Building owners ask for facades and glass to be washed where a platform lift cannot stand and rope work is slow. A cleaning contractor wants a remotely piloted washing drone that takes pressurised water from its own pump on the ground through a light hose, and lays foam on the wall. One pilot and one helper bring it in a van, set it up on the pavement and fly it in its own spray for most of a working day.

The contractor owns the aircraft and repairs them in its own workshop. Batteries, legs and arms must be released or stowed by hand on site. A damaged arm, motor or propeller must be replaceable without scrapping the aircraft. Other nozzles must fit the outlet.

The maker is a small builder of special aircraft with a machine shop. It makes 100 a year, and dedicated tooling is justified only for small parts used several times in each aircraft.

| Need | Target or limit |
|---|---|
| Hose weight lifted | 1.9 kg |
| Snag pull on the hose attachment | 100 N |
| Mass ready to fly, without lifted hose | 8 kg at most |
| Hover with that hose | 30 min |
| Water at the aircraft | 150 bar, 8 l/min; pressure parts good for 200 bar |
| Hose connection | 1/4 inch ball-lock quick coupling |
| Nozzle connection | G1/4 |
| Nozzle ahead of the turning propellers | 250 mm at least |
| Width over the turning propellers | 1.4 m at most |
| Protection and climate | IP45, -20 to 50 °C |

---

**What the jet and the hose ask of the aircraft**

I start with the water. At 150 bar the jet leaves at about 173 m/s. With a flow coefficient of 0.8, a 1.1 mm hole of 0.95 mm² would pass only 7.9 l/min, so I drill 1.12 mm, which has 0.985 mm² and passes 8.2 l/min. The recoil is 2 × 0.8 × 0.985 × 15 = 24 N, so I design for 25 N. At 9.1 kg, which is 7.2 kg of aircraft plus the hose, this tilts the aircraft by atan(25/89) = 16°. The pilot aims with the whole aircraft, and I leave out an aiming drive that would sit in the spray.

Each rotor carries 22 N in hover. I ask for 45 N, twice that, for gusts and trim.

**Four rotors, with the lance over them**

Within 1.4 m of width, six rotors could be about 480 mm across, with 1.09 m² of disc. Four could be about 675 mm, with 1.43 m², and need two fewer arms, motors and joints. Six would survive a dead motor and four will not, and 9 kg would then come down on the pavement. Before each flight the ground must be fenced off as far as the aircraft could fall, with pilot and helper outside. I stop at 533 mm and 0.89 m², to keep the arms short for the van; six at the same overall width of 1.26 m would have 1.09 × (1.26 / 1.4)² = 0.88 m², so at this size only the parts saved still speak for four.

The motors hang under the arm tips, so the arms lie in the slow inflow and not in the wake. The lance could go under the belly, but there it would share the space with the hose hook and lie close to the wake. I clamp it on the roof, 212 mm above the blades. The price is a jumper hose round the tail and a recoil that pitches the aircraft. Even with a lever of 0.2 m, that is 5 N·m, or 5 / (4 × 0.294) = 4.3 N per rotor.

**Rotor drive**

Ideal hover power per rotor is 22.3 N × 6.4 m/s = 143 W. At 65% efficiency it is about 220 W, or 0.7 N·m at 3,000 rpm. A bought stator and magnet ring, rated 0.9 N·m at 130 rpm/V, sit in my own base and bell and drive the propeller directly. For 45 N it needs about 1.4 N·m, which is 1.4 / 0.0735 = 19 A. The speed controller limits at 20 A, so there is little left above that thrust.

Two sealed 6 × 15 × 5 bearings carry the shaft. Thrust goes through the lower one into a shoulder of the aluminium base, and a wave washer preloads the upper one the same way. The controller lies on that base, which cools it.

At 4,600 rpm a blade of about 32 g, with its mass centre near 122 mm, pulls 0.032 × 0.122 × 482² = 0.9 kN on its pivot. The hub is therefore milled 7075. The blades are moulded in glass-filled nylon: 800 a year in two hands justify two small moulds, and moulding keeps pairs alike in weight.

**Arms that fold without unplugging**

Arms that pull off would need a wet connector for four leads each. Mine fold through 110° on a 5 mm pin, and the leads stay whole. The front pins lean 12° and the rear ones 20°, so that the front arms stow below the rear ones.

Full thrust gives 45 × 0.316 = 14 N·m at a front fold. The 25 × 23 mm carbon tube has a section modulus of 435 mm³ and starts 82 mm out, so it sees about 24 MPa, and more at the edges of its cross holes. The front joints are pressed shut by thrust. The rear ones are pushed toward folding by 45 × 0.283 × sin 20° = 4.4 N·m, plus up to 1.5 N·m of motor reaction. A nylon sleeve across each joint holds this: 5.9 / 0.043 = 137 N on 26 × 14 mm is 0.4 MPa, against some 45 MPa for the nylon. It twists 25° and slides 30 mm once its thumb screw is eased.

The root is bonded and screwed 24 mm deep into the frame. There 45 × 0.358 = 16 N·m gives an edge pressure of 6 × 16,100 / (28 × 24²) = 6 MPa on the nylon. The 3 mm socket wall round it is not yet worked out, and must be tested under load at 50 °C.

**Body, batteries and legs**

At 100 a year the shells, frame and pods are laser-sintered PA12, mostly with walls of about 2 mm. Sintering lets me put sockets, bosses and ducts into one piece. Most fits that matter are turned or milled in metal. Joints in the shells close on 2 mm foam squeezed to 1.3 mm, and the nose vents rise at 45° so that spray runs back out.

One large battery would weigh about 2.7 kg. Two of about 1.35 kg slide onto rails from behind, one in each hand, under one latch that turns 90°. A pack clears the jumper hose by only half a millimetre, so the hose may have to be pushed aside.

The carbon legs plug into sockets with an oblong against twisting and a thumb screw each. Two ties join the sockets across the frame, so that a landing does not spread it. A bracket for a camera sits under the nose, empty.

**Water line**

A single steel lance tube, 16 × 0.8 mm and 815 mm long, would weigh about 250 g. I put a 6 × 4.5 mm stainless liner inside an aluminium sleeve instead, about 170 g together. At 200 bar the liner's bore sees 20 × (6² + 4.5²) / (6² − 4.5²) = 71 MPa, against a yield of about 200 MPa. Hose, fittings and coupling are bought for 200 bar or more. The hose's weight hangs on a snap hook under a belly bracket, and not on the jumper.

**Leads, assembly and repair**

Each arm carries a supply pair, a signal lead and an antenna coax. They pass the fold beside the pin, and a springy spiral in the arm gives and takes back the length that folding draws.

Arm roots go into the frame first, then battery bay, flight board, nose, power board, leg sockets and roof. The finished arms are plugged in from below, and then the belly closes the body. Legs, water line, batteries and propellers follow. For repair the hose and camera brackets and the belly come off, an arm's plugs are pulled out through its root, and one clip frees its pin. Four screws hold a pod's cap and its motor; with the cap off, the controller's two screws and the three phase leads are undone from above.

**Check against the brief**

- Hose of 1.9 kg: met; 180 N of thrust against 89 N of weight.
- Snag of 100 N: to be tested. The hook's 5 mm wire sees 100 × 11 / 12.3 = 90 MPa. In flight, this pull, which includes the hose's weight, and the aircraft's own 71 N make 171 N. That leaves little of the 180 N of thrust, so a harder snag can pull the aircraft down.
- Mass: met by estimate, 7.2 kg against 8 kg. The cells asked for below take 0.5 kg of the rest and leave 0.3 kg for larger rotors, motors, arms and lance. Blades scaled up to 675 mm alone take 0.256 × ((675 / 533)³ − 1) = 0.26 kg of that, so other parts must be lightened and the changed aircraft weighed.
- Hover of 30 min: missed. About 525 Wh at 1,050 W lasts 30 min only down to empty; with 15% left it is about 25 min. A fifth more cells would add about 0.5 kg and win back some 3 min, still short. Four rotors of 675 mm would take 1,050 × √(0.89 / 1.43) = 830 W, for 32 min before the weight they add. With both, at the full 8 kg plus the hose, it is 830 × (9.9 / 9.1)^1.5 = 940 W, and 0.85 × 630 / 940 = 0.57 h, or 34 min. Both must come before release and be tested in hover, with motors and lance to suit and longer arms that take more room in the van, unless the buyer accepts a battery change after 25 min.
- 8 l/min at 150 bar: not shown yet; the sum leaves nothing to spare. Liner and jumper hose take about 0.025 × (857 / 4.5 × 0.35 + 540 / 5 × 0.23) = 2.3 bar, and I allow 5 bar with the fittings. The jet then leaves at 170 m/s, and 0.8 × 0.985 × 170 × 0.06 = 8.0 l/min. The flow coefficient is a guess, so a flow test must confirm this; if less passes, the jet hole must be opened step by step, until 8 l/min passes with 150 bar at the coupling.
- 200 bar: to be tested, for the welds at the lance ends.
- Coupling and G1/4 outlet: met, with a 1/4 inch ball-lock coupling and a male G1/4 thread.
- Nozzle ahead of the propellers: met with the foam head, 324 mm against 250 mm. Another nozzle must reach about 125 mm past the outlet's thread.
- Width: met, 1.26 m against 1.4 m.
- IP45 and climate: to be tested, also with cold cells and a freezing water line. The belly vents face straight down behind mesh alone, and need baffles if a jet gets in.
- Release by hand: met for arms, legs and batteries. The lance stays screwed on and the stowed blades point past the tail, so the stowed aircraft is still about 1.3 m long.
- Repair: met for arms, motors and propellers. A broken arm socket or a bent root still costs the whole frame, because the root is bonded in; before release the root must be made replaceable, or the contractor asked to stock frames.
- Most of a working day: not shown. It takes fresh batteries every 25 min, so the spare packs and chargers for a day must be worked out.

The model has neither of the changes asked for to reach 30 min yet: it still has the 533 mm rotors with their motors, arms and lance, and the 525 Wh batteries.

Three more points stay open. The blade's thin neck needs a fatigue test, because thrust bends it while the blade's pull straightens it. The rubber-lined clamps must be shown to hold 25 N along the lance. The hose loop hangs straight behind the rear distance sensor, and masking it out leaves the infrared ranger blind there. The sensor's two cameras must be shown to see past the hose, and until then the pilot must not rely on them when backing.

design.py (build123d, millimetres) builds the pieces and their assembly, and ends with product, the parts list, where each made piece names the folder of its shop programs. Part 1 of 4:

FILE: design.py
"""Hose-fed facade washing quadcopter. +y is the nose, +x the right side, and the skids stand on z = 0."""
import math

from build123d import *


# Turned outlines are lists of (radius, station) or (radius, station, chamfer).

# ---- Layout
ARM_Z = 263
FRONT_ROTOR, REAR_ROTOR = (363, 294), (312, -294)
FRONT_HEADING, REAR_HEADING = 31, -35
FRONT_REACH, REAR_REACH = 316, 283  # fold pin to rotor
FRONT_SLANT, REAR_SLANT = -12, 20  # the front arms stow downward, the rear ones upward
FOLD = 110
WALL = 2
GAP = 0.3  # between sintered pieces
GRIND_RELIEF = 0.8  # lets a grinding wheel run out at a shoulder

# ---- Holes for fasteners
M3, M3_CLEAR, M3_HEAD = 3, 3.4, 6.4
M4, M4_CLEAR = 4, 4.5
INSERT_M3, INSERT_M4 = (4, 5), (5, 6)  # across, long
PILOT, SMALL_PILOT, SMALL_CLEAR = 2.3, 1.75, 2.5  # for 2.9 and 2.2 thread-forming screws
BOSS = 7.5
DOWEL_D, DOWEL_HOLE, ARM_DOWEL_L, LEG_DOWEL_L = 3, 3.1, 26, 28  # a cross pin clocks and backs up each bonded tube end

# ---- Arm fold: x along the arm from the pin, z along the pin, and the arm swings toward +y
JOINT_D, ROOT_D, ROOT_FLANGE_D, ROOT_SPIGOT_D = 26, 29, 34, 28
ROOT_END, ROOT_FACE, ROOT_WAIST, ROOT_STEP, SLEEVE_X, CHEEK_END = -66, -42, -16, 7.4, 8, 36
ROOT_BORE, ROOT_BORE_END = 22, -17
ROOT_ROOMS = [(29.5, -39, -33), (28, -33, -26), (26, -26, ROOT_BORE_END - 1)]  # undercuts that save weight: across, from, to
KNUCKLE_BORE, KNUCKLE_BORE_END, KNUCKLE_DOWEL_X = 20.5, 48, 107
PIN_D, PIN_GRIP, PIN_Y, PIN_SPOT_D, PIN_HEAD_D, PIN_HEAD_T = 5, 22, 5.5, 10, 8, 1.5
CLIP_GROOVE_D, CLIP_GROOVE, CLIP_D, CLIP_T = 4, (-PIN_GRIP - 0.9, -PIN_GRIP - 0.15), 9, 0.7  # DIN 6799
PIN_SHANK, PIN_RELIEF_D = PIN_D - 0.03, 4.6
PIN_OUT = [(PIN_SHANK / 2, CLIP_GROOVE[0] - 1.25, 0.4), (PIN_SHANK / 2, CLIP_GROOVE[0]), (CLIP_GROOVE_D / 2, CLIP_GROOVE[0]), (CLIP_GROOVE_D / 2, CLIP_GROOVE[1]), (PIN_SHANK / 2, CLIP_GROOVE[1]),
           (PIN_SHANK / 2, -GRIND_RELIEF), (PIN_RELIEF_D / 2, -GRIND_RELIEF), (PIN_RELIEF_D / 2, 0), (PIN_HEAD_D / 2, 0), (PIN_HEAD_D / 2, PIN_HEAD_T, 0.4)]
TONGUE, SLOT = 13, 13.1
NOSE_R, NOSE_RELIEF_D = JOINT_D / 2 - PIN_Y, 6  # the leads wrap round the nose as the arm folds
TONGUE_HOLES, TONGUE_HOLE_D = [(13, 4.5), (25, 4.5)], 9
FOLD_RING, FOLD_RING_SEAT = (7, 1.5), (10.6, 1.15)  # an O-ring in each face of the tongue keeps a stowed arm from swinging
SLOT_FLOOR = -11.3  # the stowed tongue lands on its edge
CHEEK_RELIEF, CHEEK_RELIEF_Y = 0.6, 4
LEAD_WAY_D, LEAD_WAY_Y, PLUG_WAY_D = 8.5, -5.5, 12  # an XT30 plug passes through the root
ROOT_GROMMET_D, KNUCKLE_GROMMET_D, KNUCKLE_GROMMET = 13, 22.2, (98, 104)  # free sizes; from, to
LEADS = {"red": (2.4, -1.2, 1.5), "black": (2.4, -1.2, -1.5), "grey": (2, 1.5, 1.2), "brown": (1.4, 1.5, -1.2)}  # across, y and z in the way
COIL_X, COIL_R, COIL_PITCH, COIL_TURNS, COIL_STEP = 55, 7, 16, 2, 2.5  # a springy spiral gives the 21 that the fold draws, and takes it back
ROOT_SCREWS, ROOT_SCREW_SEAT = (-50, -60), 17.5
BUSH_D, BUSH_L = 7, 6.4
LOCK_X, LOCK_TRAVEL, TRACK_W, TRACK_R = 42, 30, 3.15, 11.2
LOCK_TWIST, TWIST_RUN, TWIST_R, DIMPLE_R = 25, 5, 9.9, 8.7  # degrees; length and floor of the cross track; floor of the dimple at its end
KNUCKLE_END, SPIGOT_L, SPIGOT_D = 82, 30, 22.8
SLEEVE_L, SLEEVE_D, SLEEVE_BORE, SLEEVE_BOSS_R, SLEEVE_RIBS = 42, 32, JOINT_D + 0.1, 21.5, 10
RING_X, RING_CORD, RING_GROOVE = 31, 1.5, (1.25, 2.1)  # an O-ring takes up the play between cheeks and tongue, and steadies the open sleeve
TUBE_D, TUBE_BORE = 25, 23
DRILL_POINT = 0.3  # of the drill's diameter
ROOT_OUT = [(ROOT_SPIGOT_D / 2, ROOT_END, 0.8), (ROOT_SPIGOT_D / 2, ROOT_FACE), (ROOT_FLANGE_D / 2, ROOT_FACE), (ROOT_FLANGE_D / 2, ROOT_FACE + 4), (ROOT_D / 2, ROOT_WAIST),
            (ROOT_D / 2, ROOT_STEP), (JOINT_D / 2, ROOT_STEP), (JOINT_D / 2, CHEEK_END, 0.5)]
ROOT_IN = [(ROOT_BORE / 2, ROOT_END, 0.8), (ROOT_BORE / 2, ROOT_ROOMS[0][1]), *[(d / 2, x) for d, *ends in ROOT_ROOMS for x in ends], (ROOT_BORE / 2, ROOT_ROOMS[-1][2]),
           (ROOT_BORE / 2, ROOT_BORE_END), (0, ROOT_BORE_END), (0, CHEEK_END)]
KNUCKLE_OUT = [(JOINT_D / 2, -NOSE_R), (JOINT_D / 2, KNUCKLE_END), (SPIGOT_D / 2, KNUCKLE_END), (SPIGOT_D / 2, KNUCKLE_END + SPIGOT_L, 0.5)]
KNUCKLE_IN = [(0, -NOSE_R), (0, KNUCKLE_BORE_END - DRILL_POINT * KNUCKLE_BORE), (KNUCKLE_BORE / 2, KNUCKLE_BORE_END), (KNUCKLE_BORE / 2, KNUCKLE_END + SPIGOT_L, 0.3)]
BUSH_OUT, BUSH_IN = [(BUSH_D / 2 + 0.025, 0), (BUSH_D / 2 + 0.025, BUSH_L, 0.3)], [(PIN_D / 2 + 0.05, 0), (PIN_D / 2 + 0.05, BUSH_L)]
# A lock screw's head seats on its insert, and its point stands free in a dimple; a patch of nylon on its thread keeps it from running out.
LOCK_DOG, LOCK_THREAD, LOCK_HEAD, LOCK_L, LOCK_HEAD_D = 4.5, 11, 12.5, 19, 10
LOCK_PITCH, LOCK_EASED, LOCK_FREE = 0.7, 1440, 6480  # degrees that free the sleeve, and that free the screw
LOCK_OUT = [(1.45, 0, 0.2), (1.45, LOCK_DOG), (M4 / 2, LOCK_DOG + 0.55), (M4 / 2, LOCK_THREAD), (1.5, LOCK_THREAD), (1.5, LOCK_HEAD), (LOCK_HEAD_D / 2, LOCK_HEAD, 0.5), (LOCK_HEAD_D / 2, LOCK_L, 0.8)]

# ---- Motor: z = 0 is the face on which its base seats in the pod, x points along the arm
MOTOR_DROP = 13
BASE_D, BASE_T, LAND_D, LAND_H = 58, 4.5, 40, 2
BASE_POCKET, BASE_POCKET_H = (26, 41), 2.5  # a ring pocket in its underside
BASE_SEAL_D, BASE_SEAL = 56, (-3.25, -1.25)  # groove for an O-ring
STATOR_D, STATOR_BORE, STATOR_TOP, STATOR_H, STATOR_TEETH, COIL_END = 60, 22, -8.5, 9, 24, 3
BEARING_BORE, BEARING_D, BEARING_W, INNER_RING_D, OUTER_RING_BORE = 6, 15, 5, 8.9, 9.4  # 696
LOWER_BEARING, UPPER_BEARING, BASE_BORE = -20, -8, 13
BEARING_SEAT, JOURNAL = BEARING_D + 0.01, BEARING_BORE + 0.005  # H7 and k5
PRELOAD = (14.7, 11.5, 0.6)  # a wave washer lifts the upper outer ring, the same way as the thrust acts: across, bore, fitted height
ROTOR_D, FLUX_BORE, FLUX_TOP, FLUX_BOTTOM = 67, 64.6, -5.5, -22
MAGNET_BORE, MAGNET_H, POLES = 60.8, 10, 28
BELL_FLOOR, BELL_FACE, BELL_LIP, BELL_HOLLOW_D = -24, -29, -19, 62
VENTS, VENT_R, VENT_SPOKE, VENT_CORNER = 6, (16, 27), 5, 3.5
SHAFT_END, SHAFT_TOP, COLLAR_D, COLLAR_T, SHAFT_TAP = -32, -3.5, 8.5, 2, 8.5
BELL_SEAT, SHAFT_RELIEF_D, SPACER_L = BEARING_BORE + 0.03, 5.6, UPPER_BEARING - LOWER_BEARING - BEARING_W
MOTOR_SCREW_R, MOTOR_SCREW_ANGLES = 25.5, (80, 140, 220, 280)
PHASE_HOLES, PHASE_HOLE_D = [(21.5, 11), (23.5, 0), (21.5, -11)], 4
PHASE_LEAD_D = 2.2
BASE_OUT = [(STATOR_BORE / 2 - 0.02, LOWER_BEARING, 0.5), (STATOR_BORE / 2 - 0.02, STATOR_TOP), (BASE_POCKET[0] / 2, STATOR_TOP), (BASE_POCKET[0] / 2, -BASE_T), (BASE_D / 2, -BASE_T, 0.3),
            (BASE_D / 2, BASE_SEAL[0]), (BASE_SEAL_D / 2, BASE_SEAL[0]), (BASE_SEAL_D / 2, BASE_SEAL[1]), (BASE_D / 2, BASE_SEAL[1]), (BASE_D / 2, 0, 0.5), (LAND_D / 2, 0), (LAND_D / 2, LAND_H, 0.3)]
PRELOAD_Z = UPPER_BEARING - PRELOAD[2]
BASE_IN = [(BEARING_SEAT / 2, LOWER_BEARING, 0.3), (BEARING_SEAT / 2, LOWER_BEARING + BEARING_W), (BASE_BORE / 2, LOWER_BEARING + BEARING_W), (BASE_BORE / 2, PRELOAD_Z), (BEARING_SEAT / 2, PRELOAD_Z), (BEARING_SEAT / 2, LAND_H, 0.3)]
BELL_OUT = [(12, BELL_FACE), (14, -27), (32, -25.5), (ROTOR_D / 2, BELL_FLOOR), (ROTOR_D / 2, FLUX_BOTTOM), (FLUX_BORE / 2 - 0.02, FLUX_BOTTOM), (FLUX_BORE / 2 - 0.02, BELL_LIP, 0.4)]
BELL_IN = [(BEARING_BORE / 2, BELL_FACE), (BEARING_BORE / 2, BELL_FLOOR, 0.3), (BELL_HOLLOW_D / 2, BELL_FLOOR, 1), (BELL_HOLLOW_D / 2, BELL_LIP)]
FLUX_OUT, FLUX_IN = [(ROTOR_D / 2, FLUX_BOTTOM), (ROTOR_D / 2, FLUX_TOP)], [(FLUX_BORE / 2, FLUX_BOTTOM, 0.3), (FLUX_BORE / 2, FLUX_TOP)]
SHAFT_OUT = [(BELL_SEAT / 2, SHAFT_END, 0.5), (BELL_SEAT / 2, BELL_FLOOR - GRIND_RELIEF), (SHAFT_RELIEF_D / 2, BELL_FLOOR - GRIND_RELIEF), (SHAFT_RELIEF_D / 2, BELL_FLOOR), (COLLAR_D / 2, BELL_FLOOR),
             (COLLAR_D / 2, LOWER_BEARING), (SHAFT_RELIEF_D / 2, LOWER_BEARING), (SHAFT_RELIEF_D / 2, LOWER_BEARING + GRIND_RELIEF), (JOURNAL / 2, LOWER_BEARING + GRIND_RELIEF), (JOURNAL / 2, SHAFT_TOP, 0.3)]
SHAFT_HOLE = [(M3 / 2, 0), (M3 / 2, SHAFT_TAP), (1.25, SHAFT_TAP), (1.25, SHAFT_TAP + 2), (0, SHAFT_TAP + 2.75)]
SHAFT_IN = [(r, SHAFT_END + depth) for r, depth in SHAFT_HOLE] + [(r, SHAFT_TOP - depth) for r, depth in reversed(SHAFT_HOLE)]
SPACER_OUT, SPACER_IN = [(COLLAR_D / 2, 0), (COLLAR_D / 2, SPACER_L)], [(BEARING_BORE / 2 + 0.05, 0), (BEARING_BORE / 2 + 0.05, SPACER_L)]
COLLAR_OUT, COLLAR_IN = [(COLLAR_D / 2, 0), (COLLAR_D / 2, COLLAR_T, 0.3)], [(1.6, 0), (1.6, COLLAR_T)]

PROP_R, PROP_PITCH, PIVOT_R, HUB_SCREW_R = 266.5, 254, 20, 6.5
HUB_W, HUB_T, HUB_POST_H, HUB_PILOT_D, HUB_PILOT_L, HUB_TAP, PLATE_T = 20, 4, 5.5, 6.2, 3.5, 7.5, 2
PIVOT_D, WASHER_T, THRUST_WASHER_D = 6, 0.5, 16
PIVOT_POST_D = PIVOT_D - 0.06
BLADE_EYE_D, BLADE_ROOT_T, BLADE_NECK_W, BLADE_NECK_END = 19, 4.5, 15, 34
BLADE_FOLD, BLADE_STOWED = 119, 75
ROTOR_ANGLES = (80, 0, 0, 110)
BLADE_LEAD, BLADE_CAMBER, BLADE_EDGE = 0.38, 0.04, 0.8  # share of the chord ahead of the pivot, camber, land at both edges
BLADE_ROWS = [(31, 13, 4, 0), (37, 15.5, 4.2, 0.04), (47, 23, 4.4, 0.26), (62, 37, 4.4, 0.68), (80, 48, 4.2, 0.95), (100, 52, 4, 1), (125, 50, 3.6, 1), (150, 46, 3.2, 1), (175, 41, 2.9, 1), (200, 35, 2.5, 1),
              (225, 29, 2.2, 1), (245, 23, 1.9, 1), (258, 17, 1.6, 1), (PROP_R, 9, 1.3, 1)]  # radius, width, thickness, share of the pitch

# ---- Pod and antennas, on the motor's datum
POD_D, POD_BORE, POD_TOP, POD_LEDGE_D, COLUMN_D = 62, BASE_D + GAP, 28.5, 55.6, 8
POD_COLLAR_D, POD_COLLAR_END, POD_TUBE_END, POD_WAY_D, POD_DOWEL_X = 29, -43, -35, 17, -50
LIMITER_D, LIMITER_L, M3_WASHER = 4.5, 30, (7, 3.2, 0.5)  # the motor screws clamp through metal sleeves, not through nylon
COLUMN_TIP_D, GASKET_EYE_D, EYE_LEDGE_T = 7, 10.6, 1.5  # the cap's gasket runs round each screw, on a ledge below the column's tip
CAP_SEAT, CAP_TOP, CAP_TOP_D = 30.5, 35, 50
MAST_ROWS = [(CAP_SEAT, 19, 22), (56, 19, 19), (80, 18, 17), (108, 17, 14)]  # z, centre, across
NECK_ROWS = [(CAP_SEAT, 11, 38), (44, 14, 35), (56, 17, 34)]
DISH_D, DISH_T, DOME_H, DOME_TOP_D = 48, 3, 38, 42
LAMP_W, LAMP_H, LAMP_T, LAMP_X, LAMP_Z, LAMP_RIM = 10, 18, 5, 29, 43, 3
DIPOLE_D, DIPOLE_L, DIPOLE_Z = 8, 44, 58
HELIX_D, HELIX_H = 34, 30
BOARD_T, WIRE_HOLES = 1.6, (2.15, 3)  # for 16 and 12 AWG
ESC_D, ESC_NOTCH_D, PAD_T = 55, 9, 0.5
ESC_SCREWS = [(4, 16.3), (4, -16.3)]
ESC_PLUS, ESC_MINUS, ESC_SIGNAL, ESC_LAMP = (-23, 3), (-23, -3), (-16.7, 7.4), (-17.3, -7.4)

# ---- Legs: z runs up the leg from the skid's axis
SKID_X, SKID_Y, SKID_Z, LEG_LEAN = 194, 4, 13, 26
SKID_D, SKID_BORE, SKID_L, SKID_CAP_D, SKID_CAP_L, SKID_CAP_END = 20, 18, 316, 26, 20, 4
TEE_D, TEE_L, TEE_STEM_D, TEE_TOP, LEG_FOOT = 25, 44, 29.5, 38, 13
LEG_L, LEG_COLLAR_D, LEG_COLLAR_FOOT, LEG_SHOULDER = 239, 29, 222, 256
PLUG_D, PLUG_END, PLUG_BORE, PLUG_FLATS, PLUG_FLATS_Z = 18, 282, 8, (12, 14), 261
PLUG_RING_D, PLUG_RING = 16, (257.5, 259.5)  # groove for an O-ring, which stills the leg and holds it while its screw is out
LEG_DOWELS = (26, 236)
LEG_LOCK, LEG_EASED = 268, 1980  # the last in degrees of the lock screw
LEG_SOCKET_D, LEG_SOCKET_END, LEG_BOSS_R = 30, 288, 15.5
LEG_SEAT_X, LEG_FLANGE_T, LEG_FLANGE_W, LEG_FLANGE_Z = 52, 7, 50, (248, 284)
LEG_FLANGE_POCKET = (26, 28, 4)  # in its back, between the screws
LEG_RIBS, LEG_RIB_T = (SKID_Y - 19, SKID_Y + 19), 9
LEG_SCREWS, TIE_SCREWS = [(y, 277) for y in LEG_RIBS], [(y, 257) for y in LEG_RIBS]
TIE_HEX, TIE_L, TIE_TAP = 5.5, 2 * (LEG_SEAT_X - LEG_RIB_T), 6
LEG_COLLAR_OUT = [(LEG_COLLAR_D / 2, LEG_COLLAR_FOOT, 0.6), (LEG_COLLAR_D / 2, LEG_SHOULDER, 0.6), (PLUG_D / 2, LEG_SHOULDER), (PLUG_D / 2, PLUG_RING[0]), (PLUG_RING_D / 2, PLUG_RING[0]),
                  (PLUG_RING_D / 2, PLUG_RING[1]), (PLUG_D / 2, PLUG_RING[1]), (PLUG_D / 2, PLUG_END, 1)]
LEG_COLLAR_IN = [(TUBE_D / 2 + 0.1, LEG_COLLAR_FOOT, 0.4), (TUBE_D / 2 + 0.1, LEG_FOOT + LEG_L), (PLUG_BORE / 2, LEG_FOOT + LEG_L), (PLUG_BORE / 2, PLUG_END)]

# ---- Body, in the aircraft's own coordinates
BELLY_Z, SEAM_Z, DECK_Z, ROOF_Z, COVER_Z, TOP_Z = 238, 245, 286, 384, 402, 408
DECK_T, RIM, GASKET_T, GASKET_GAP, GASKET_W = WALL, 3.5, 2, 1.3, 3  # closed-cell foam, squeezed 35%
CORNER_W, HULL_X, NOSE_TIP = 38, 62, (31, 134)
PANEL_W, PANEL_T = 58, 3  # the belly shell's tail and chin panels
RIBS_Y = (-106, 111)
WEB_W, WEB_SHIFTS = 22, (0, 0, -WALL, WALL)  # a web joins each arm socket to the deck; the rear ones stand aside, the way their screws lean
BELLY_EDGE = 4.5
BELLY_FLOOR, VENT_PAIRS = BELLY_Z + 1.6, [(x, y) for x in (-20, 20) for y in (-85, -57)]
BELLY_VENTS, BELLY_VENT = [(x, y + off) for x, y in VENT_PAIRS for off in (-3, 3)], (22, 3)
BELLY_FILTER, NOSE_FILTER, FILTER_T = (28, 15), (48, 39), 0.5
BELLY_SCREWS = [(x, y) for s in (1, -1) for x, y in ((9 * s, -110), (55 * s, -55), (56 * s, 74))]
GIMBAL_SCREWS = [(16, 123), (-16, 123)]
KIT_SCREWS = [(x, y) for x in (47.5, -47.5) for y in (23, 45)]
BAY_SCREWS = [(0, -98), (0, -20), (22, 50), (-22, 50)]
NOSE_SCREWS = [(x * s, y) for s in (1, -1) for x, y in ((55, 57), (32, 123))]
ROOF_SCREWS = [(0, -62), (0, 10), *BAY_SCREWS[2:], (22, 121), (-22, 121)]
COVER_SCREWS = [(x, y) for x in (49, -49) for y in (-102, 14)]
HARNESS_HOLES, HARNESS_D = [(48, 66), (-48, 66)], 8
FAN, FAN_T, FAN_Y, FAN_PITCH = 40, 10, 82, 32
POWER_W, POWER_Y, POWER_Z = 82, (-56, 74), 276.5  # its bare face is up
POWER_SCREWS = [(x, y) for x in (36, -36) for y in (-34, 32)] + [(0, 56), (0, -49)]
PACK_LEADS, PACK_LEAD_Y = (29.4, 36.6), 67  # minus, plus
ARM_PLUG_X, ARM_SIGNAL = 12, ((19, 36), (12, -36))
POWER_LINK, POWER_RADIO, POWER_GNSS, POWER_BEACON, POWER_FAN, POWER_VISION = (36, 14), (0, 45), (0, 34), (-32, -48), (-36, 9), (-36, 20)
FLIGHT_W, FLIGHT_L, FLIGHT_Y, FLIGHT_POST_Z, DAMPER = 60, 50, 98, 306, 8
FLIGHT_SCREWS = [(x, FLIGHT_Y + y) for x in (25.5, -25.5) for y in (-20.5, 20.5)]
FLIGHT_LINK, FLIGHT_VISION, FLIGHT_ROOF, FLIGHT_PACKS = (25.5, 0), (-25.5, 0), (0, 20.5), (11, -20.5)  # from its middle
COMPASS, COMPASS_Y, COMPASS_Z = (46, 24), 97, 391  # the compass board lies in the roof, far from the heavy leads
COMPASS_SCREWS, COMPASS_LINK, COMPASS_PLUGS = [(19, 7), (-19, 7)], (0, -6), (14, -6)  # from its middle
MODULE, MODULE_EARS = (40, 26, 9), 25  # radio and positioning receiver
RADIO_Y, GNSS_Y = 84, 4
COMPUTER, COMPUTER_Z, COMPUTER_EARS = (38, 20, 44), 348, 26  # wide, deep, high
BULKHEAD_Y, BULKHEAD_T, SPINE_T = 45, 3, 8
BULKHEAD_POCKET, BULKHEAD_POCKET_Z = (50, 19, 1.2), 26.5  # wide, high, deep; from the rails
PACK_X, PACK_REAR, PACK_H, PACK_Z, PACK_EDGE = (4.5, 72), -120, 96, 335, 9
PACK_WALL, PACK_BACK, LID_T = 1.2, 3.2, 3
SCOOP, SCOOP_Y = (16, 44, 4), PACK_REAR + 13  # a hold for the fingertips: long, high, deep
RAIL = [(SPINE_T / 2, 6.7), (7, 6.7), (7, 9.5), (10, 9.5)]  # a T on each side of the spine
RAIL_END, RAIL_TAPER, SLOT_FLARE = [(SPINE_T / 2, 5.7), (8, 5.7), (8, 8.5), (9, 8.5)], 8, 1.2  # a pack finds its rail from 2.5 aside
RUNNERS_X, RUNNER_Y, RUNNER = (14, 47), -88, (3, 0.8)  # the packs slide on these: wide, high
CELLS, CELL_L, CELL_W, CELL_T, CELL_RIB = 12, 132, 53.6, 7, 7.3
CELL_BED = RAIL[3][0] + GAP + PACK_WALL  # the stack is bedded in glue along the back of the rail's slot
CELL_X = (CELL_BED, CELL_BED + CELL_W)
CELL_PAD, CELL_PAD_T = (24, 90), 6  # firm closed-cell foam: high, long
SOCKET_X, SOCKET, SOCKET_EARS, SOCKET_KEY, SOCKET_PAD = 33, (26, 12), 11, 3, 3  # blade connector with one corner cut
SOCKET_FLANGE = (SOCKET[0] + 1.6, 2 * SOCKET_EARS + 7, 2)
PACK_GASKET_T, PACK_GASKET_GAP = 3, 1.9  # squeezed 37%, and 27% with the pack back against the latch
GAUGE, GAUGE_X = (8, 40, 2), 56
LATCH_HUB_D, LATCH_L, LATCH_W, LATCH_H, LATCH_FLOOR, LATCH_TURN = 16, 46, 7, 11, 6, 90
LATCH_KEY, LATCH_KEY_ROOM = (12.6, 4, 3.8), 13.8  # a ridged key on the bay is the latch's stop and its detent: long, wide, high
DETENT, DETENT_RAMP, LATCH_LIFT = 0.8, 30, 1.2  # depth, degrees; how far the latch can lift
LATCH_SPRING = (12, 8.5, 2.5)  # across, bore, fitted height: 40 N
LATCH_SPRING_TOP = LATCH_FLOOR + LATCH_SPRING[2]
LATCH_BUSH_L = LATCH_SPRING_TOP + 1
PIVOT_OUT = [(PIVOT_POST_D / 2, 0, 0.3), (PIVOT_POST_D / 2, LATCH_FLOOR + LATCH_LIFT), (4.1, LATCH_FLOOR + LATCH_LIFT), (4.1, LATCH_SPRING_TOP), (LATCH_SPRING[0] / 2, LATCH_SPRING_TOP), (LATCH_SPRING[0] / 2, LATCH_BUSH_L)]
PIVOT_IN = [(1.6, 0), (1.6, LATCH_BUSH_L)]
NOSE_Y = BULKHEAD_Y + BULKHEAD_T
NOSE_ROWS = [(DECK_Z, [(63, NOSE_Y), (64, 93), (45, 125), (30, 133)]), (DECK_Z + 10, [(72, NOSE_Y), (66, 96), (46, 127), (30, 136)]),
             (ROOF_Z - 10, [(72, NOSE_Y), (62, 104), (46, 128), (30, 136)]), (ROOF_Z, [(63, NOSE_Y), (55, 104), (43, 126), (29, 136)])]
DECK_SEAL = [(62, BULKHEAD_Y), (62, 60), (64, 93), (45, 125), (29.3, 130.7)]
BROW_SEAL = [(57, BULKHEAD_Y), (53, 104), (43, 126), (29, 136)]
NOSE_FRONT, NOSE_VENTS, NOSE_VENT = 136, (304, 311, 318, 325, 332), (40, 3)
LOUVRE_T = 6  # the vents rise at 45 degrees through a thick wall, so that spray has no straight way in and runs out again
CAMERA, CAMERA_Z, CAMERA_LENS, CAMERA_EARS = 19, 358, 13, 14
ROOF_X, ROOF_REAR, ROOF_FRONT, ROOF_WALL, COVER_CEILING = 59, -116, 144, 3, TOP_Z - 1.6
ROOF_PLAN = [(ROOF_X - 7, ROOF_REAR), (ROOF_X, ROOF_REAR + 7), (ROOF_X, 62), (53, 122), (41, ROOF_FRONT)]
ROOF_WAY, ROOF_WAY_Y = (26, 22), 68
EYES, EYES_EARS, EYES_EAR_SET, EYES_BASE, EYES_Z, LENS_D = (62, 12, 12), 35, 7, 50, 393.5, 6  # stereo camera with infrared ranger
WINDOW, SIDE_EYES_Y = (74, 10, 1.5), -48
UP_EYES_AT, DOWN_EYES_AT = (-30, -60), (-41.5, -21)  # lengthwise, and clear of the lance and the hose
BEACON_D, BEACON_BODY_D, TOP_BEACON, LOW_BEACON = 13, 10, (-30, 0), (0, -82)
BUTTON, BUTTON_D, BUTTON_PITCH, BUTTON_L, BUTTON_NUT = (30, -45), 12, 0.75, 7, (14, 2)  # the nut: across flats, high
GIMBAL_T, STRUT_D, HORN_ROOT = 4, 8, 14
GIMBAL_HORN, GIMBAL_TAIL = [(40, 118, 231), (55, 154, 233), (64, 197, 203)], [(40, 112, 233), (48, 84, 211)]
GIMBAL_BAR = 0.3  # of the way down the horn

# ---- Washing kit
LANCE_Z, LANCE_TAIL, LANCE_L, LANCE_D, LANCE_WALL = 426, -150, 815, 16, 0.8
LINER_D, LINER_BORE = 6, 4.5
G14, G14_PITCH, G14_L = 13.157, 1.337, 14  # G1/4 pipe thread, ISO 228
END_COLLAR, END_SPIGOT, FLATS = 7, 15, 14
END_L = END_COLLAR + G14_L
END_OUT = [(LANCE_D / 2 - LANCE_WALL - 0.05, -END_SPIGOT, 0.5), (LANCE_D / 2 - LANCE_WALL - 0.05, 0), (LANCE_D / 2, 0), (LANCE_D / 2, END_COLLAR), (5.6, END_COLLAR), (5.6, END_COLLAR + 2.5), (G14 / 2, END_COLLAR + 2.5), (G14 / 2, END_L, 0.8)]
END_IN = [(6, -END_SPIGOT), (6, -1), (LINER_D / 2 + 0.05, -1), (LINER_D / 2 + 0.05, END_L)]
SEAL_D, SEAL_BORE, SEAL_T, SEAL_RECESS_D, SEAL_RECESS = 11.2, 5.2, 1.5, 11.6, 1  # soft copper
HOLDER_D, HOLDER_L, HOLDER_NOSE, HOLDER_THREAD, HOLDER_FLATS, HOLDER_WAY = 18, 26, 20, 14, 16, 6
ORIFICE = 1.12
PORT_CLEAR, PORT_RELIEF, PORT_RELIEF_D = 0.5, 2.5, 13.4  # a port's mouth stays clear of the collar, so that the whole pull of the thread crushes the washer
PORT_DEPTH = G14_L - PORT_CLEAR + SEAL_T
PORT_THREAD = PORT_DEPTH - SEAL_RECESS - PORT_RELIEF
HOLDER_OUT = [(HOLDER_D / 2, 0, 0.6), (HOLDER_D / 2, HOLDER_L), (5.9, HOLDER_L), (5.9, HOLDER_L + 3), (HOLDER_THREAD / 2, HOLDER_L + 3), (HOLDER_THREAD / 2, HOLDER_L + HOLDER_NOSE, 1)]
BARREL_D, BARREL_L, BARREL_SPIGOT_D, BARREL_SPIGOT = 33, 116, 31, 92
# The jet draws air into a throat, slows in a stepped diffuser, and is beaten to foam in the mesh.
BARREL_CORE, THROAT_D, DIFFUSER = (12.5, 28), 5, [(8, 38), (13, 43), (25, 50)]  # across, and where that size ends or begins
CHAMBER_D, CHAMBER = 29, (53, 89)  # undercut behind the diffuser
AIR_HOLES, AIR_HOLE_D, AIR_HOLE_Z, BARREL_TAP, BARREL_SET_Z = 4, 4, 25, 22, 16
BARREL_OUT = [(11, 0), (BARREL_D / 2, 14), (BARREL_D / 2, BARREL_SPIGOT), (BARREL_SPIGOT_D / 2, BARREL_SPIGOT), (BARREL_SPIGOT_D / 2, BARREL_L, 0.8)]
BARREL_IN = [(HOLDER_THREAD / 2, 0), (HOLDER_THREAD / 2, BARREL_TAP), (BARREL_CORE[0] / 2, BARREL_TAP), (BARREL_CORE[0] / 2, BARREL_CORE[1]), (THROAT_D / 2, BARREL_CORE[1] + DRILL_POINT * (BARREL_CORE[0] - THROAT_D)),
             *[point for (small, _), (d, z) in zip([(THROAT_D, 0), *DIFFUSER], DIFFUSER) for point in ((small / 2, z - DRILL_POINT * (d - small)), (d / 2, z))],
             (DIFFUSER[-1][0] / 2, CHAMBER[0]), *[(CHAMBER_D / 2, z) for z in CHAMBER], (DIFFUSER[-1][0] / 2, CHAMBER[1]), (DIFFUSER[-1][0] / 2, BARREL_L)]
HEAD_D, HEAD_L, HEAD_LIP, HEAD_SCREW_Z, MESH_D, MESH_T = 40, 94, 22, 12, 28, 10
HEAD_MOUTH = (4, 20)  # larger than the air holes together
CLAMPS_Y, CLAMP_W, CLAMP_L, CLAMP_SLIT, CLAMP_TOP, CLAMP_WING = (49, 117), 84, 18, 1.5, 439, 434
CLAMP_FOOT_X, CLAMP_SCREW_X, CLAMP_FOOT_T, GRIP_D, GRIP_WALL = 32, 15, 5, 18.6, 1.5
BRACKET_Y, BRACKET_BASE, BRACKET_T, BRACKET_TIP, BRACKET_TIP_Z = 34, (112, 34), 4, (28, 34), 176
BRACKET_HOLLOW = [(8.5, 196), (24.5, 196), (42, 221), (42, BELLY_Z), (33, BELLY_Z), (33, 231)]
HOSE_D, HOSE_BORE, HOSE_LEAN, HOSE_END = 8, 5, 12, (22, 152)
HOSE_BENDS = [((-268, LANCE_Z), 76), ((-268, 262), 84)]  # corner (y, z), radius
HOSE_KNEE_Z, HOSE_KNEE_R = 203, 45
FITTING_HEX, FITTING_L, FERRULE_D, FERRULE_L, HOSE_IN = 17, 18, 12, 22, 18
COUPLING_D, COUPLING_L, SWIVEL_L, TAIL_L = 21, 40, 40, 28  # 1/4 inch ball-lock coupling
HOOK_BOLT, HOOK_WIRE, HOOK_R, HOOK_NOSE = (44, 184), 5, 11, 3  # bolt, tab and flight hose hang in one plumb line
HOSE_SLOT, HOOK_SPACER_D = 10, 6
TAB_T, TAB_REACH, TAB_EYE = 2, 21, 8


# ---------------------------------------------------------------- sketches that many pieces share
def corners(outside, inside=None):
    """The closed half section of a turned piece, with its chamfers cut."""
    ring = [*outside, *reversed(inside or [(0, outside[0][1]), (0, outside[-1][1])])]
    points = []
    for before, (r, z, *cut), after in zip([ring[-1], *ring], ring, [*ring[1:], ring[0]]):
        for other in (before, after) if cut else (None,):
            share = cut[0] / math.dist(other[:2], (r, z)) if cut else 0
            points.append((r + (other[0] - r) * share, z + (other[1] - z) * share) if cut else (r, z))
    return points


def outline(points, on=Plane.XY, radius=0, inset=0):
    with BuildSketch(on if isinstance(on, Plane) else Plane.XY.offset(on)) as sketch:
        Polygon(*points, align=None)
        if inset:
            offset(amount=-inset, kind=Kind.INTERSECTION)
        if radius:
            fillet(sketch.vertices(), radius)
    return sketch.sketch


def half_section(outside, inside=None, axis="Z"):
    return outline(corners(outside, inside), Plane.XZ if axis == "Z" else Plane((0, 0, 0), (0, 1, 0), (0, 0, -1)))


def discs(d, on=0, at=((0, 0),), bore=0):
    with BuildSketch(on if isinstance(on, Plane) else Plane.XY.offset(on)) as sketch:
        with Locations(*at):
            Circle(d / 2)
            if bore:
                Circle(bore / 2, mode=Mode.SUBTRACT)
    return sketch.sketch


def plates(w, h, on=0, at=((0, 0),), radius=0):
    with BuildSketch(on if isinstance(on, Plane) else Plane.XY.offset(on)) as sketch:
        with Locations(*at):
            if radius >= min(w, h) / 2:
                SlotOverall(max(w, h), min(w, h), rotation=0 if w > h else 90)
            elif radius:
                RectangleRounded(w, h, radius)
            else:
                Rectangle(w, h)
    return sketch.sketch


def sector(radii, angles, on=Plane.XY):
    with BuildSketch(on) as sketch:
        with BuildLine():
            inner, outer = [CenterArc((0, 0), r, angles[0], angles[1] - angles[0]) for r in radii]
            Line(inner @ 0, outer @ 0)
            Line(inner @ 1, outer @ 1)
        make_face()
    return sketch.sketch


def hexagon(flats, on=0):
    with BuildSketch(Plane.XY.offset(on)) as sketch:
        RegularPolygon(flats / 2, 6, major_radius=False)
    return sketch.sketch


def both_sides(right):
    return [*right, *[(-x, y) for x, y in reversed(right)]]


def polar(r, angles):
    return [(r * math.cos(math.radians(a)), r * math.sin(math.radians(a))) for a in angles]


def across(x):
    """A plane square to x, on which a sketch reads (y, z)."""
    return Plane.YZ.offset(x)


def station(y):
    """A plane square to y, on which a sketch reads (x, z); it faces aft."""
    return Plane.XZ.offset(-y)


def turned(outside, inside=None):
    with BuildPart() as piece:
        revolve(half_section(outside, inside), Axis.Z)
    return piece.part


def tube(d, bore, length):
    with BuildPart() as piece:
        extrude(discs(d, bore=bore), length)
    return piece.part


CUT = Mode.SUBTRACT

# ---------------------------------------------------------------- where the limbs and sensors lie
CORNERS = ["front right", "front left", "rear right", "rear left"]
SPIN = [1, -1, -1, 1]  # 1: counter-clockwise from above
ARMS, FOLDS, REACHES, ROLLS = [], [], [], []
for (rotor_x, rotor_y), heading, reach, slant in ((FRONT_ROTOR, FRONT_HEADING, FRONT_REACH, FRONT_SLANT), (REAR_ROTOR, REAR_HEADING, REAR_REACH, REAR_SLANT)):
    for side in (1, -1):
        ARMS.append(Pos(side * rotor_x, rotor_y, ARM_Z) * Rot(Z=heading if side > 0 else 180 - heading))
        ROLLS.append(slant if side * rotor_y < 0 else 180 - slant)
        FOLDS.append(ARMS[-1] * Pos(-reach, 0, 0) * Rot(X=ROLLS[-1]))
        REACHES.append(reach)
SIDES = [Location(), Pos(0, 2 * SKID_Y, 0) * Rot(Z=180)]  # one leg serves both sides
LEG = Pos(SKID_X, SKID_Y, SKID_Z) * Rot(Y=-LEG_LEAN)
# A camera looks along its own -y.
SIDE_EYES = [Pos(0, ROOF_REAR + ROOF_WALL, EYES_Z), Pos(ROOF_X - ROOF_WALL, SIDE_EYES_Y, EYES_Z) * Rot(Z=90),
             Pos(ROOF_WALL - ROOF_X, SIDE_EYES_Y, EYES_Z) * Rot(Z=-90), Pos(0, ROOF_FRONT - ROOF_WALL, EYES_Z) * Rot(Z=180)]
UP_EYES, DOWN_EYES = Pos(*UP_EYES_AT, TOP_Z - ROOF_WALL) * Rot(Z=90) * Rot(X=-90), Pos(*DOWN_EYES_AT, BELLY_Z + ROOF_WALL) * Rot(Z=90) * Rot(X=90)
UP_EARS, DOWN_EARS = ([(x, y + off) for off in (EYES_EARS, -EYES_EARS)] for x, y in (UP_EYES_AT, DOWN_EYES_AT))
EAR_T = 3


def spot(frame, *point):
    return (frame * Pos(*point)).position


def way(frame, *direction):
    return spot(frame, *direction) - frame.position


def hull_plan():
    """The outline of the hull, whose corners stand square to the arms."""
    faces = [spot(ARMS[k], ROOT_FACE - REACHES[k], y, 0) for k in (2, 0) for y in (-CORNER_W / 2, CORNER_W / 2)]
    rear_in, rear_out, front_out, front_in = [(p.X, p.Y) for p in faces]
    return both_sides([rear_in, rear_out, (HULL_X, -70), (HULL_X, 60), front_out, front_in, NOSE_TIP])


TAIL_Y = hull_plan()[0][1]
PANELS = [(0, TAIL_Y + PANEL_T / 2), (0, NOSE_TIP[1] - PANEL_T / 2)]


def frame_plan(z, inset=0):
    """The hull's outline less the two bays for the belly shell's panels."""
    right, x = hull_plan()[:7], PANEL_W / 2 + GAP
    tail, chin = TAIL_Y + PANEL_T + GAP, NOSE_TIP[1] - PANEL_T - GAP
    if inset:
        return outline(both_sides([(x + 8, tail), *right[1:6], (x + 8, chin)]), z, inset=inset)
    return outline(both_sides([(x, tail), (x, TAIL_Y), *right, (x, NOSE_TIP[1]), (x, chin)]), z)


def window_seat(eyes):
    """Cuts the recess for a pane and the slit behind it."""
    face = Plane(eyes * station(0).location)
    extrude(plates(EYES[0] - 2, LENS_D + 1, face, radius=LENS_D), ROOF_WALL + 1, mode=CUT)
    extrude(plates(WINDOW[0] + GAP, WINDOW[1] + GAP, face.offset(ROOF_WALL - WINDOW[2]), radius=WINDOW[1]), WINDOW[2] + 1, mode=CUT)


# ---------------------------------------------------------------- arm fold
def make_arm_root():
    with BuildPart() as root:
        revolve(half_section(ROOT_OUT, ROOT_IN, "X"), Axis.X)
        extrude(plates(2 * ROOT_D, SLOT, across(SLOT_FLOOR)), CHEEK_END - SLOT_FLOOR, mode=CUT)
        extrude(plates(JOINT_D, ROOT_D, across(CHEEK_END), [(CHEEK_RELIEF_Y + JOINT_D / 2, 0)]), -CHEEK_RELIEF, mode=CUT)
        extrude(discs(PLUG_WAY_D, across(SLOT_FLOOR), [(LEAD_WAY_Y, 0)]), ROOT_BORE_END - 1 - SLOT_FLOOR, mode=CUT)
        for up in (1, -1):
            extrude(plates(PIN_SPOT_D, 2 * PIN_SPOT_D, up * PIN_GRIP / 2, [(0, PIN_Y + PIN_SPOT_D / 2)], PIN_SPOT_D), up * ROOT_D, mode=CUT)
        with Locations((0, PIN_Y)):
            Hole(PIN_D / 2)
        with Locations(*[(x, 0) for x in ROOT_SCREWS]):
            Hole(M3 / 2)
    return root.part


def tongue_end():
    """What is cut from the tongue, so that it can swing and the leads lie free beside its nose."""
    with BuildSketch() as sketch:
        Rectangle(2 * NOSE_R, 2 * JOINT_D, align=(Align.MAX, Align.CENTER))
        with Locations((0, PIN_Y - NOSE_R - JOINT_D / 2)):
            SlotOverall(JOINT_D, NOSE_RELIEF_D, rotation=90)
        with Locations((0, PIN_Y)):
            Circle(NOSE_R, mode=CUT)
    return sketch.sketch


def make_knuckle():
    with BuildPart() as knuckle:
        revolve(half_section(KNUCKLE_OUT, KNUCKLE_IN, "X"), Axis.X)
        extrude(plates(2 * JOINT_D, JOINT_D, across(CHEEK_END), [(0, s * (TONGUE + JOINT_D) / 2) for s in (1, -1)]), -CHEEK_END - NOSE_R, mode=CUT)
        extrude(tongue_end(), TONGUE, both=True, mode=CUT)
        extrude(discs(LEAD_WAY_D, across(-NOSE_R), [(LEAD_WAY_Y, 0)]), KNUCKLE_BORE_END + NOSE_R, mode=CUT)
        with Locations((0, PIN_Y)):
            Hole(BUSH_D / 2)
        with Locations(*TONGUE_HOLES):
            Hole(TONGUE_HOLE_D / 2)
        with Locations((KNUCKLE_DOWEL_X, 0)):
            Hole(DOWEL_HOLE / 2)
        # The lock screw's point stands in a dimple. Eased, it runs along a short cross track into the straight one.
        # Left and right arms lie opposite ways up, so both sides have these.
        for up in (1, -1):
            track = Plane(Rot(X=up * LOCK_TWIST))
            extrude(discs(FOLD_RING_SEAT[0], up * (TONGUE / 2 - FOLD_RING_SEAT[1]), [(0, PIN_Y)]), up * FOLD_RING_SEAT[1], mode=CUT)
            extrude(discs(TRACK_W, up * DIMPLE_R, [(LOCK_X, 0)]), up * JOINT_D, mode=CUT)
            extrude(plates(TRACK_W, TWIST_RUN + TRACK_W, track.offset(up * TWIST_R), [(LOCK_X, TWIST_RUN / 2)], TRACK_W), up * JOINT_D, mode=CUT)
            extrude(plates(LOCK_TRAVEL + TRACK_W, TRACK_W, track.offset(up * TRACK_R), [(LOCK_X + LOCK_TRAVEL / 2, 0)], TRACK_W), up * JOINT_D, mode=CUT)
    return knuckle.part


def make_hinge_pin():
    """z = 0 is the underside of its head."""
    return turned(PIN_OUT)


def make_grommet(outside, length, centre):
    """It is slit, closes round each lead and takes the pull off its end. centre: where the leads lie in it."""
    with BuildPart() as grommet:
        extrude(discs(outside), length)
        for d, y, z in LEADS.values():
            with Locations((-z, centre + y)):
                Hole(d / 2)
    return grommet.part


def make_hinge_bush():
    return turned(BUSH_OUT, BUSH_IN)


def make_lock_sleeve():
    bore, end = SLEEVE_BORE / 2, SLEEVE_X + SLEEVE_L
    with BuildPart() as sleeve:
        revolve(half_section([(ROOT_D / 2, SLEEVE_X), (SLEEVE_D / 2, SLEEVE_X + 4), (SLEEVE_D / 2, end - 2), (SLEEVE_D / 2 - 1, end)], [(bore, SLEEVE_X, 0.5), (bore, end, 0.5)], "X"), Axis.X)
        with BuildSketch(across(SLEEVE_X + 6)):
            with PolarLocations(SLEEVE_D / 2 - 0.5, SLEEVE_RIBS):
                Circle(1.7)
        extrude(amount=SLEEVE_L - 14)
        extrude(discs(10, SLEEVE_BOSS_R, [(LOCK_X, 0)]), bore + 1 - SLEEVE_BOSS_R)
        extrude(discs(INSERT_M4[0], SLEEVE_BOSS_R, [(LOCK_X, 0)]), -INSERT_M4[1], mode=CUT)
        extrude(discs(M4_CLEAR, 0, [(LOCK_X, 0)]), SLEEVE_BOSS_R, mode=CUT)
        extrude(discs(JOINT_D + 2 * RING_GROOVE[0], across(RING_X)), RING_GROOVE[1] / 2, both=True, mode=CUT)
    return sleeve.part


def make_lock_screw():
    return turned(LOCK_OUT)


def make_arm_tube(k):
    """x runs from the fold pin. Its two cross holes set the motor upright on the slanted fold."""
    with BuildPart() as arm:
        extrude(discs(TUBE_D, across(KNUCKLE_END), bore=TUBE_BORE), REACHES[k] - KNUCKLE_END + POD_TUBE_END)
        with Locations(Pos(KNUCKLE_DOWEL_X, 0, 0) * Rot(X=ROLLS[k]), Pos(REACHES[k] + POD_DOWEL_X, 0, 0)):
            Cylinder(DOWEL_HOLE / 2, 2 * TUBE_D, mode=CUT)
    return arm.part


# ---------------------------------------------------------------- motor
MOTOR_SCREWS = polar(MOTOR_SCREW_R, MOTOR_SCREW_ANGLES)
HUB_SCREWS, PIVOTS = [(HUB_SCREW_R, 0), (-HUB_SCREW_R, 0)], [(0, PIVOT_R), (0, -PIVOT_R)]
PLATE_SCREWS = [*HUB_SCREWS, (0, 0)]  # the middle one goes into the shaft and keeps the bell on it


def make_motor_base():
    with BuildPart() as base:
        revolve(half_section(BASE_OUT, BASE_IN), Axis.Z)
        extrude(discs(BASE_POCKET[1], -BASE_T, bore=BASE_POCKET[0]), BASE_POCKET_H, mode=CUT)
        with Locations(*MOTOR_SCREWS, *ESC_SCREWS):
            Hole(M3 / 2)
        with Locations(*PHASE_HOLES):
            Hole(PHASE_HOLE_D / 2)
    return base.part

def make_stator():
    """24 wound teeth on a stack of 0.2 mm sheets."""
    with BuildPart() as stator:
        with BuildSketch(Plane.XY.offset(STATOR_TOP)):
            Circle(STATOR_D / 2)
            Circle(STATOR_BORE / 2, mode=CUT)
            with PolarLocations(STATOR_D / 2 - 5, STATOR_TEETH, 180 / STATOR_TEETH):
                Rectangle(13, 1.2, mode=CUT)
        extrude(amount=-STATOR_H)
        with PolarLocations(22.5, STATOR_TEETH):
            with Locations((0, 0, STATOR_TOP - STATOR_H / 2)):
                Box(10, 3.2, STATOR_H + 2 * COIL_END)
    return stator.part


def make_magnet_ring():
    with BuildPart() as ring:
        with BuildSketch(Plane.XY.offset(STATOR_TOP + (MAGNET_H - STATOR_H) / 2)):
            Circle(FLUX_BORE / 2 - 0.02)
            Circle(MAGNET_BORE / 2, mode=CUT)
            with PolarLocations(MAGNET_BORE / 2, POLES):
                Rectangle(2.4, 1, mode=CUT)
        extrude(amount=-MAGNET_H)
    return ring.part


def make_flux_ring():
    return turned(FLUX_OUT, FLUX_IN)


def bell_vent():
    with BuildSketch() as vent:
        Circle(VENT_R[1])
        Circle(VENT_R[0], mode=CUT)
        apex = VENT_SPOKE / 2 / math.sin(math.pi / VENTS)
        Polygon((apex, 0), *[(apex + x, y) for x, y in polar(ROTOR_D, (-180 / VENTS, 180 / VENTS))], align=None, mode=Mode.INTERSECT)
        fillet(vent.vertices(), VENT_CORNER)
    return vent.sketch


def make_bell():
    vent = bell_vent()
    with BuildPart() as bell:
        revolve(half_section(BELL_OUT, BELL_IN), Axis.Z)
        with BuildSketch():
            with PolarLocations(0, VENTS):
                add(vent)
        extrude(amount=BELL_FACE, mode=CUT)
        with Locations(*HUB_SCREWS):
            Hole(M3 / 2)
    return bell.part


def make_motor_shaft():
    return turned(SHAFT_OUT, SHAFT_IN)


def make_bearing_spacer():
    """It lies between the inner rings, so that the shaft's screw clamps through steel and not through the balls."""
    return turned(SPACER_OUT, SPACER_IN)


def make_shaft_collar():
    return turned(COLLAR_OUT, COLLAR_IN)


# ---------------------------------------------------------------- propeller
def hub_plan():
    return plates(HUB_W, 2 * PIVOT_R + HUB_W, radius=HUB_W)


def make_propeller_hub():
    with BuildPart() as hub:
        extrude(hub_plan(), -HUB_T)
        extrude(discs(HUB_W, -HUB_T), -HUB_POST_H)
        extrude(discs(PIVOT_POST_D, -HUB_T, PIVOTS), -HUB_POST_H)
        extrude(discs(HUB_PILOT_D), -HUB_PILOT_L, mode=CUT)
        extrude(discs(M3, -HUB_T - HUB_POST_H, PIVOTS), HUB_TAP, mode=CUT)
        with Locations(*PLATE_SCREWS):
            Hole(M3_CLEAR / 2)
        with Locations(*PIVOTS):
            Hole(1.25)
    return hub.part


def make_hub_plate():
    with BuildPart() as plate:
        extrude(hub_plan(), PLATE_T)
        with Locations(*PLATE_SCREWS, *PIVOTS):
            Hole(M3_CLEAR / 2)
    return plate.part


def make_thrust_washer():
    return tube(THRUST_WASHER_D, PIVOT_D + 0.3, WASHER_T)


def blade_chord(row):
    """Leading and trailing edge, as (y, z), of a right-hand blade."""
    r, width, _, share = row
    slope, lead = share * PROP_PITCH / (2 * math.pi * r), 0.5 + (BLADE_LEAD - 0.5) * share
    return (lead * width, lead * width * slope), ((lead - 1) * width, (lead - 1) * width * slope)


def blade_section(row, hand):
    r, width, thick, share = row
    (y0, z0), (y1, z1) = blade_chord(row)
    steps = (0, 0.04, 0.14, 0.3, 0.5, 0.7, 0.88, 1)
    swell = [(1 - share) * (4 * s * (1 - s)) ** 0.7 + share * 2.6 * s ** 0.5 * (1 - s) for s in steps]
    skins = [[(hand * (y0 + (y1 - y0) * s), z0 + (z1 - z0) * s + share * BLADE_CAMBER * width * 4 * s * (1 - s) + up * (BLADE_EDGE + (thick - BLADE_EDGE) * f) / 2) for s, f in zip(steps, swell)] for up in (1, -1)]
    with BuildSketch(across(r - PIVOT_R)) as section:
        with BuildLine():
            Spline(*skins[0])
            Line(skins[0][-1], skins[1][-1])
            Spline(*reversed(skins[1]))
            Line(skins[1][0], skins[0][0])
        make_face()
    return section.sketch


def make_blade(hand):
    """It points along x from its pivot. Hand 1 lifts when it turns counter-clockwise."""
    with BuildPart() as blade:
        loft([blade_section(row, hand) for row in BLADE_ROWS])
        with BuildSketch():
            Circle(BLADE_EYE_D / 2)
            Rectangle(BLADE_NECK_END - PIVOT_R, BLADE_NECK_W, align=(Align.MIN, Align.CENTER))
            split(bisect_by=across(0.3 - BLADE_EYE_D / 2))  # a flat for the gate
        extrude(amount=BLADE_ROOT_T / 2, both=True, taper=1.5)
        Hole(PIVOT_D / 2 + 0.1)
    return blade.part


def make_right_blade():
    return make_blade(1)


def make_left_blade():
    return make_blade(-1)


# ---------------------------------------------------------------- pod and antennas
def make_motor_pod():
    axis, room, seat = [(0, MOTOR_DROP)], POD_BORE / 2, POD_TOP - GASKET_GAP
    with BuildPart() as pod:
        extrude(discs(POD_D, -BASE_T), POD_TOP + BASE_T)
        extrude(discs(POD_COLLAR_D, across(POD_COLLAR_END), axis), -POD_COLLAR_END - 10)
        extrude(discs(TUBE_D + 0.2, across(POD_COLLAR_END), axis), POD_TUBE_END - POD_COLLAR_END, mode=CUT)
        extrude(discs(SPIGOT_D, across(POD_TUBE_END), axis), -SPIGOT_L)
        chamfer(pod.faces().sort_by(Axis.X)[0].edges(), 0.6)
        revolve(half_section([(room + 0.5, -BASE_T), (room, 0.5 - BASE_T), (room, 0), (POD_LEDGE_D / 2, 0), (POD_LEDGE_D / 2, 1.5), (room, 3), (room, POD_TOP)]), Axis.Z, mode=CUT)
        extrude(discs(POD_WAY_D, across(0), axis), POD_TUBE_END - SPIGOT_L, mode=CUT)
        extrude(discs(COLUMN_D, 0, MOTOR_SCREWS), seat)
        extrude(discs(GASKET_EYE_D, seat, MOTOR_SCREWS), -EYE_LEDGE_T)
        extrude(discs(COLUMN_TIP_D, seat, MOTOR_SCREWS), GASKET_GAP)
        extrude(discs(POD_D + 2, POD_TOP, bore=POD_BORE), -GASKET_GAP, mode=CUT)
        with Locations(*MOTOR_SCREWS):
            Hole(LIMITER_D / 2 + 0.1)
        with Locations((POD_DOWEL_X, 0)):
            Hole(DOWEL_HOLE / 2)
    return pod.part


def make_pod_gasket():
    with BuildPart() as gasket:
        extrude(discs(POD_D, bore=POD_BORE), GASKET_T)
        extrude(discs(GASKET_EYE_D, 0, MOTOR_SCREWS, COLUMN_TIP_D + 0.2), GASKET_T)
    return gasket.part


def make_pod_cap(rear):
    """The lid of a pod, with the radio mast (front) or the neck and dish of the satellite antenna (rear)."""
    rows, room = NECK_ROWS if rear else MAST_ROWS, BASE_D / 2 - 0.1
    top, centre, _ = rows[-1]
    lamp = [(0, LAMP_Z)]
    bezel = plates(LAMP_W + 2 * WALL, LAMP_H + 2 * WALL, across(LAMP_X + LAMP_RIM), lamp, LAMP_W)
    with BuildPart() as cap:
        revolve(half_section([(POD_D / 2, POD_TOP), (POD_D / 2, CAP_SEAT), (CAP_TOP_D / 2, CAP_TOP)]), Axis.Z)
        loft([discs(d, z, [(x, 0)]) for z, x, d in rows])
        if rear:
            extrude(discs(DISH_D, top, [(centre, 0)]), DISH_T)
            extrude(discs(DISH_D - 2 * WALL - GAP, top + DISH_T, [(centre, 0)], HELIX_D + GAP), 3)
        else:
            fillet(cap.faces().sort_by(Axis.Z)[-1].edges(), 5)
        extrude(bezel, -8)
        # A lip centres it between the pod's columns.
        with BuildSketch(Plane.XY.offset(POD_TOP)):
            Circle(room)
            Circle(room - 1.6, mode=CUT)
            with Locations(*MOTOR_SCREWS):
                Circle(GASKET_EYE_D / 2 + 0.5, mode=CUT)
        extrude(amount=-2.5)
        extrude(discs(2 * MOTOR_SCREW_R - COLUMN_D - 1, POD_TOP), CAP_TOP - WALL - POD_TOP, mode=CUT)
        extrude(discs(GASKET_EYE_D, POD_TOP, MOTOR_SCREWS), EYE_LEDGE_T)  # lands for the gasket's eyes
        if rear:
            loft([discs(d - 5, z, [(x - 1, 0)]) for z, x, d in [(POD_TOP, *rows[0][1:]), *rows[1:]]], mode=CUT)
            extrude(bezel, -LAMP_RIM - WALL)  # it reaches into the hollow neck, so that the lamp is bedded on a full wall
            extrude(discs(12, top, [(centre, 0)]), DISH_T, mode=CUT)
        else:
            extrude(discs(DIPOLE_D + GAP, POD_TOP, [(centre, 0)]), DIPOLE_Z + DIPOLE_L - POD_TOP, mode=CUT)
        extrude(plates(LAMP_W + GAP, LAMP_H + GAP, across(LAMP_X), lamp, LAMP_W), LAMP_T, mode=CUT)
        extrude(plates(4, 14, across(LAMP_X), [(0, LAMP_Z - 3)], 4), centre - LAMP_X, mode=CUT)
        extrude(discs(M3_WASHER[0] + 0.4, LIMITER_L, MOTOR_SCREWS), CAP_TOP - LIMITER_L, mode=CUT)
        extrude(discs(LIMITER_D + 0.2, LIMITER_L, MOTOR_SCREWS), POD_TOP - LIMITER_L, mode=CUT)
    return cap.part


def make_front_cap():
    return make_pod_cap(False)


def make_rear_cap():
    return make_pod_cap(True)


def make_antenna_dome():
    with BuildPart() as dome:
        loft([discs(DISH_D), discs(DISH_D, 4), discs(DOME_TOP_D, DOME_H)], ruled=True)
        fillet(dome.faces().sort_by(Axis.Z)[-1].edges(), 6)
        revolve(half_section([(DISH_D / 2 - WALL + 0.4, 0), (DISH_D / 2 - WALL, 0.4), (DISH_D / 2 - WALL, 4), (DOME_TOP_D / 2 - 1.5, DOME_H - WALL, 3.5)]), Axis.Z, mode=CUT)
    return dome.part


def make_lamp():
    with BuildPart() as lamp:
        extrude(plates(LAMP_W, LAMP_H, across(0), radius=LAMP_W), LAMP_T)
        fillet(lamp.faces().sort_by(Axis.X)[-1].edges(), 2)
    return lamp.part


def make_speed_controller():
    with BuildPart() as board:
        with BuildSketch():
            Circle(ESC_D / 2)
            with Locations(*MOTOR_SCREWS):
                Circle(ESC_NOTCH_D / 2, mode=CUT)
        extrude(amount=BOARD_T)
        with Locations(*ESC_SCREWS):
            Hole(1.6)
        with Locations(ESC_PLUS, ESC_MINUS, *PHASE_HOLES):
            Hole(WIRE_HOLES[0] / 2)
    return board.part


def make_thermal_pad():
    with BuildPart() as pad:
        extrude(discs(LAND_D + 1, bore=BEARING_D), PAD_T)
        with Locations(*ESC_SCREWS):
            Hole(M3_CLEAR / 2)
    return pad.part
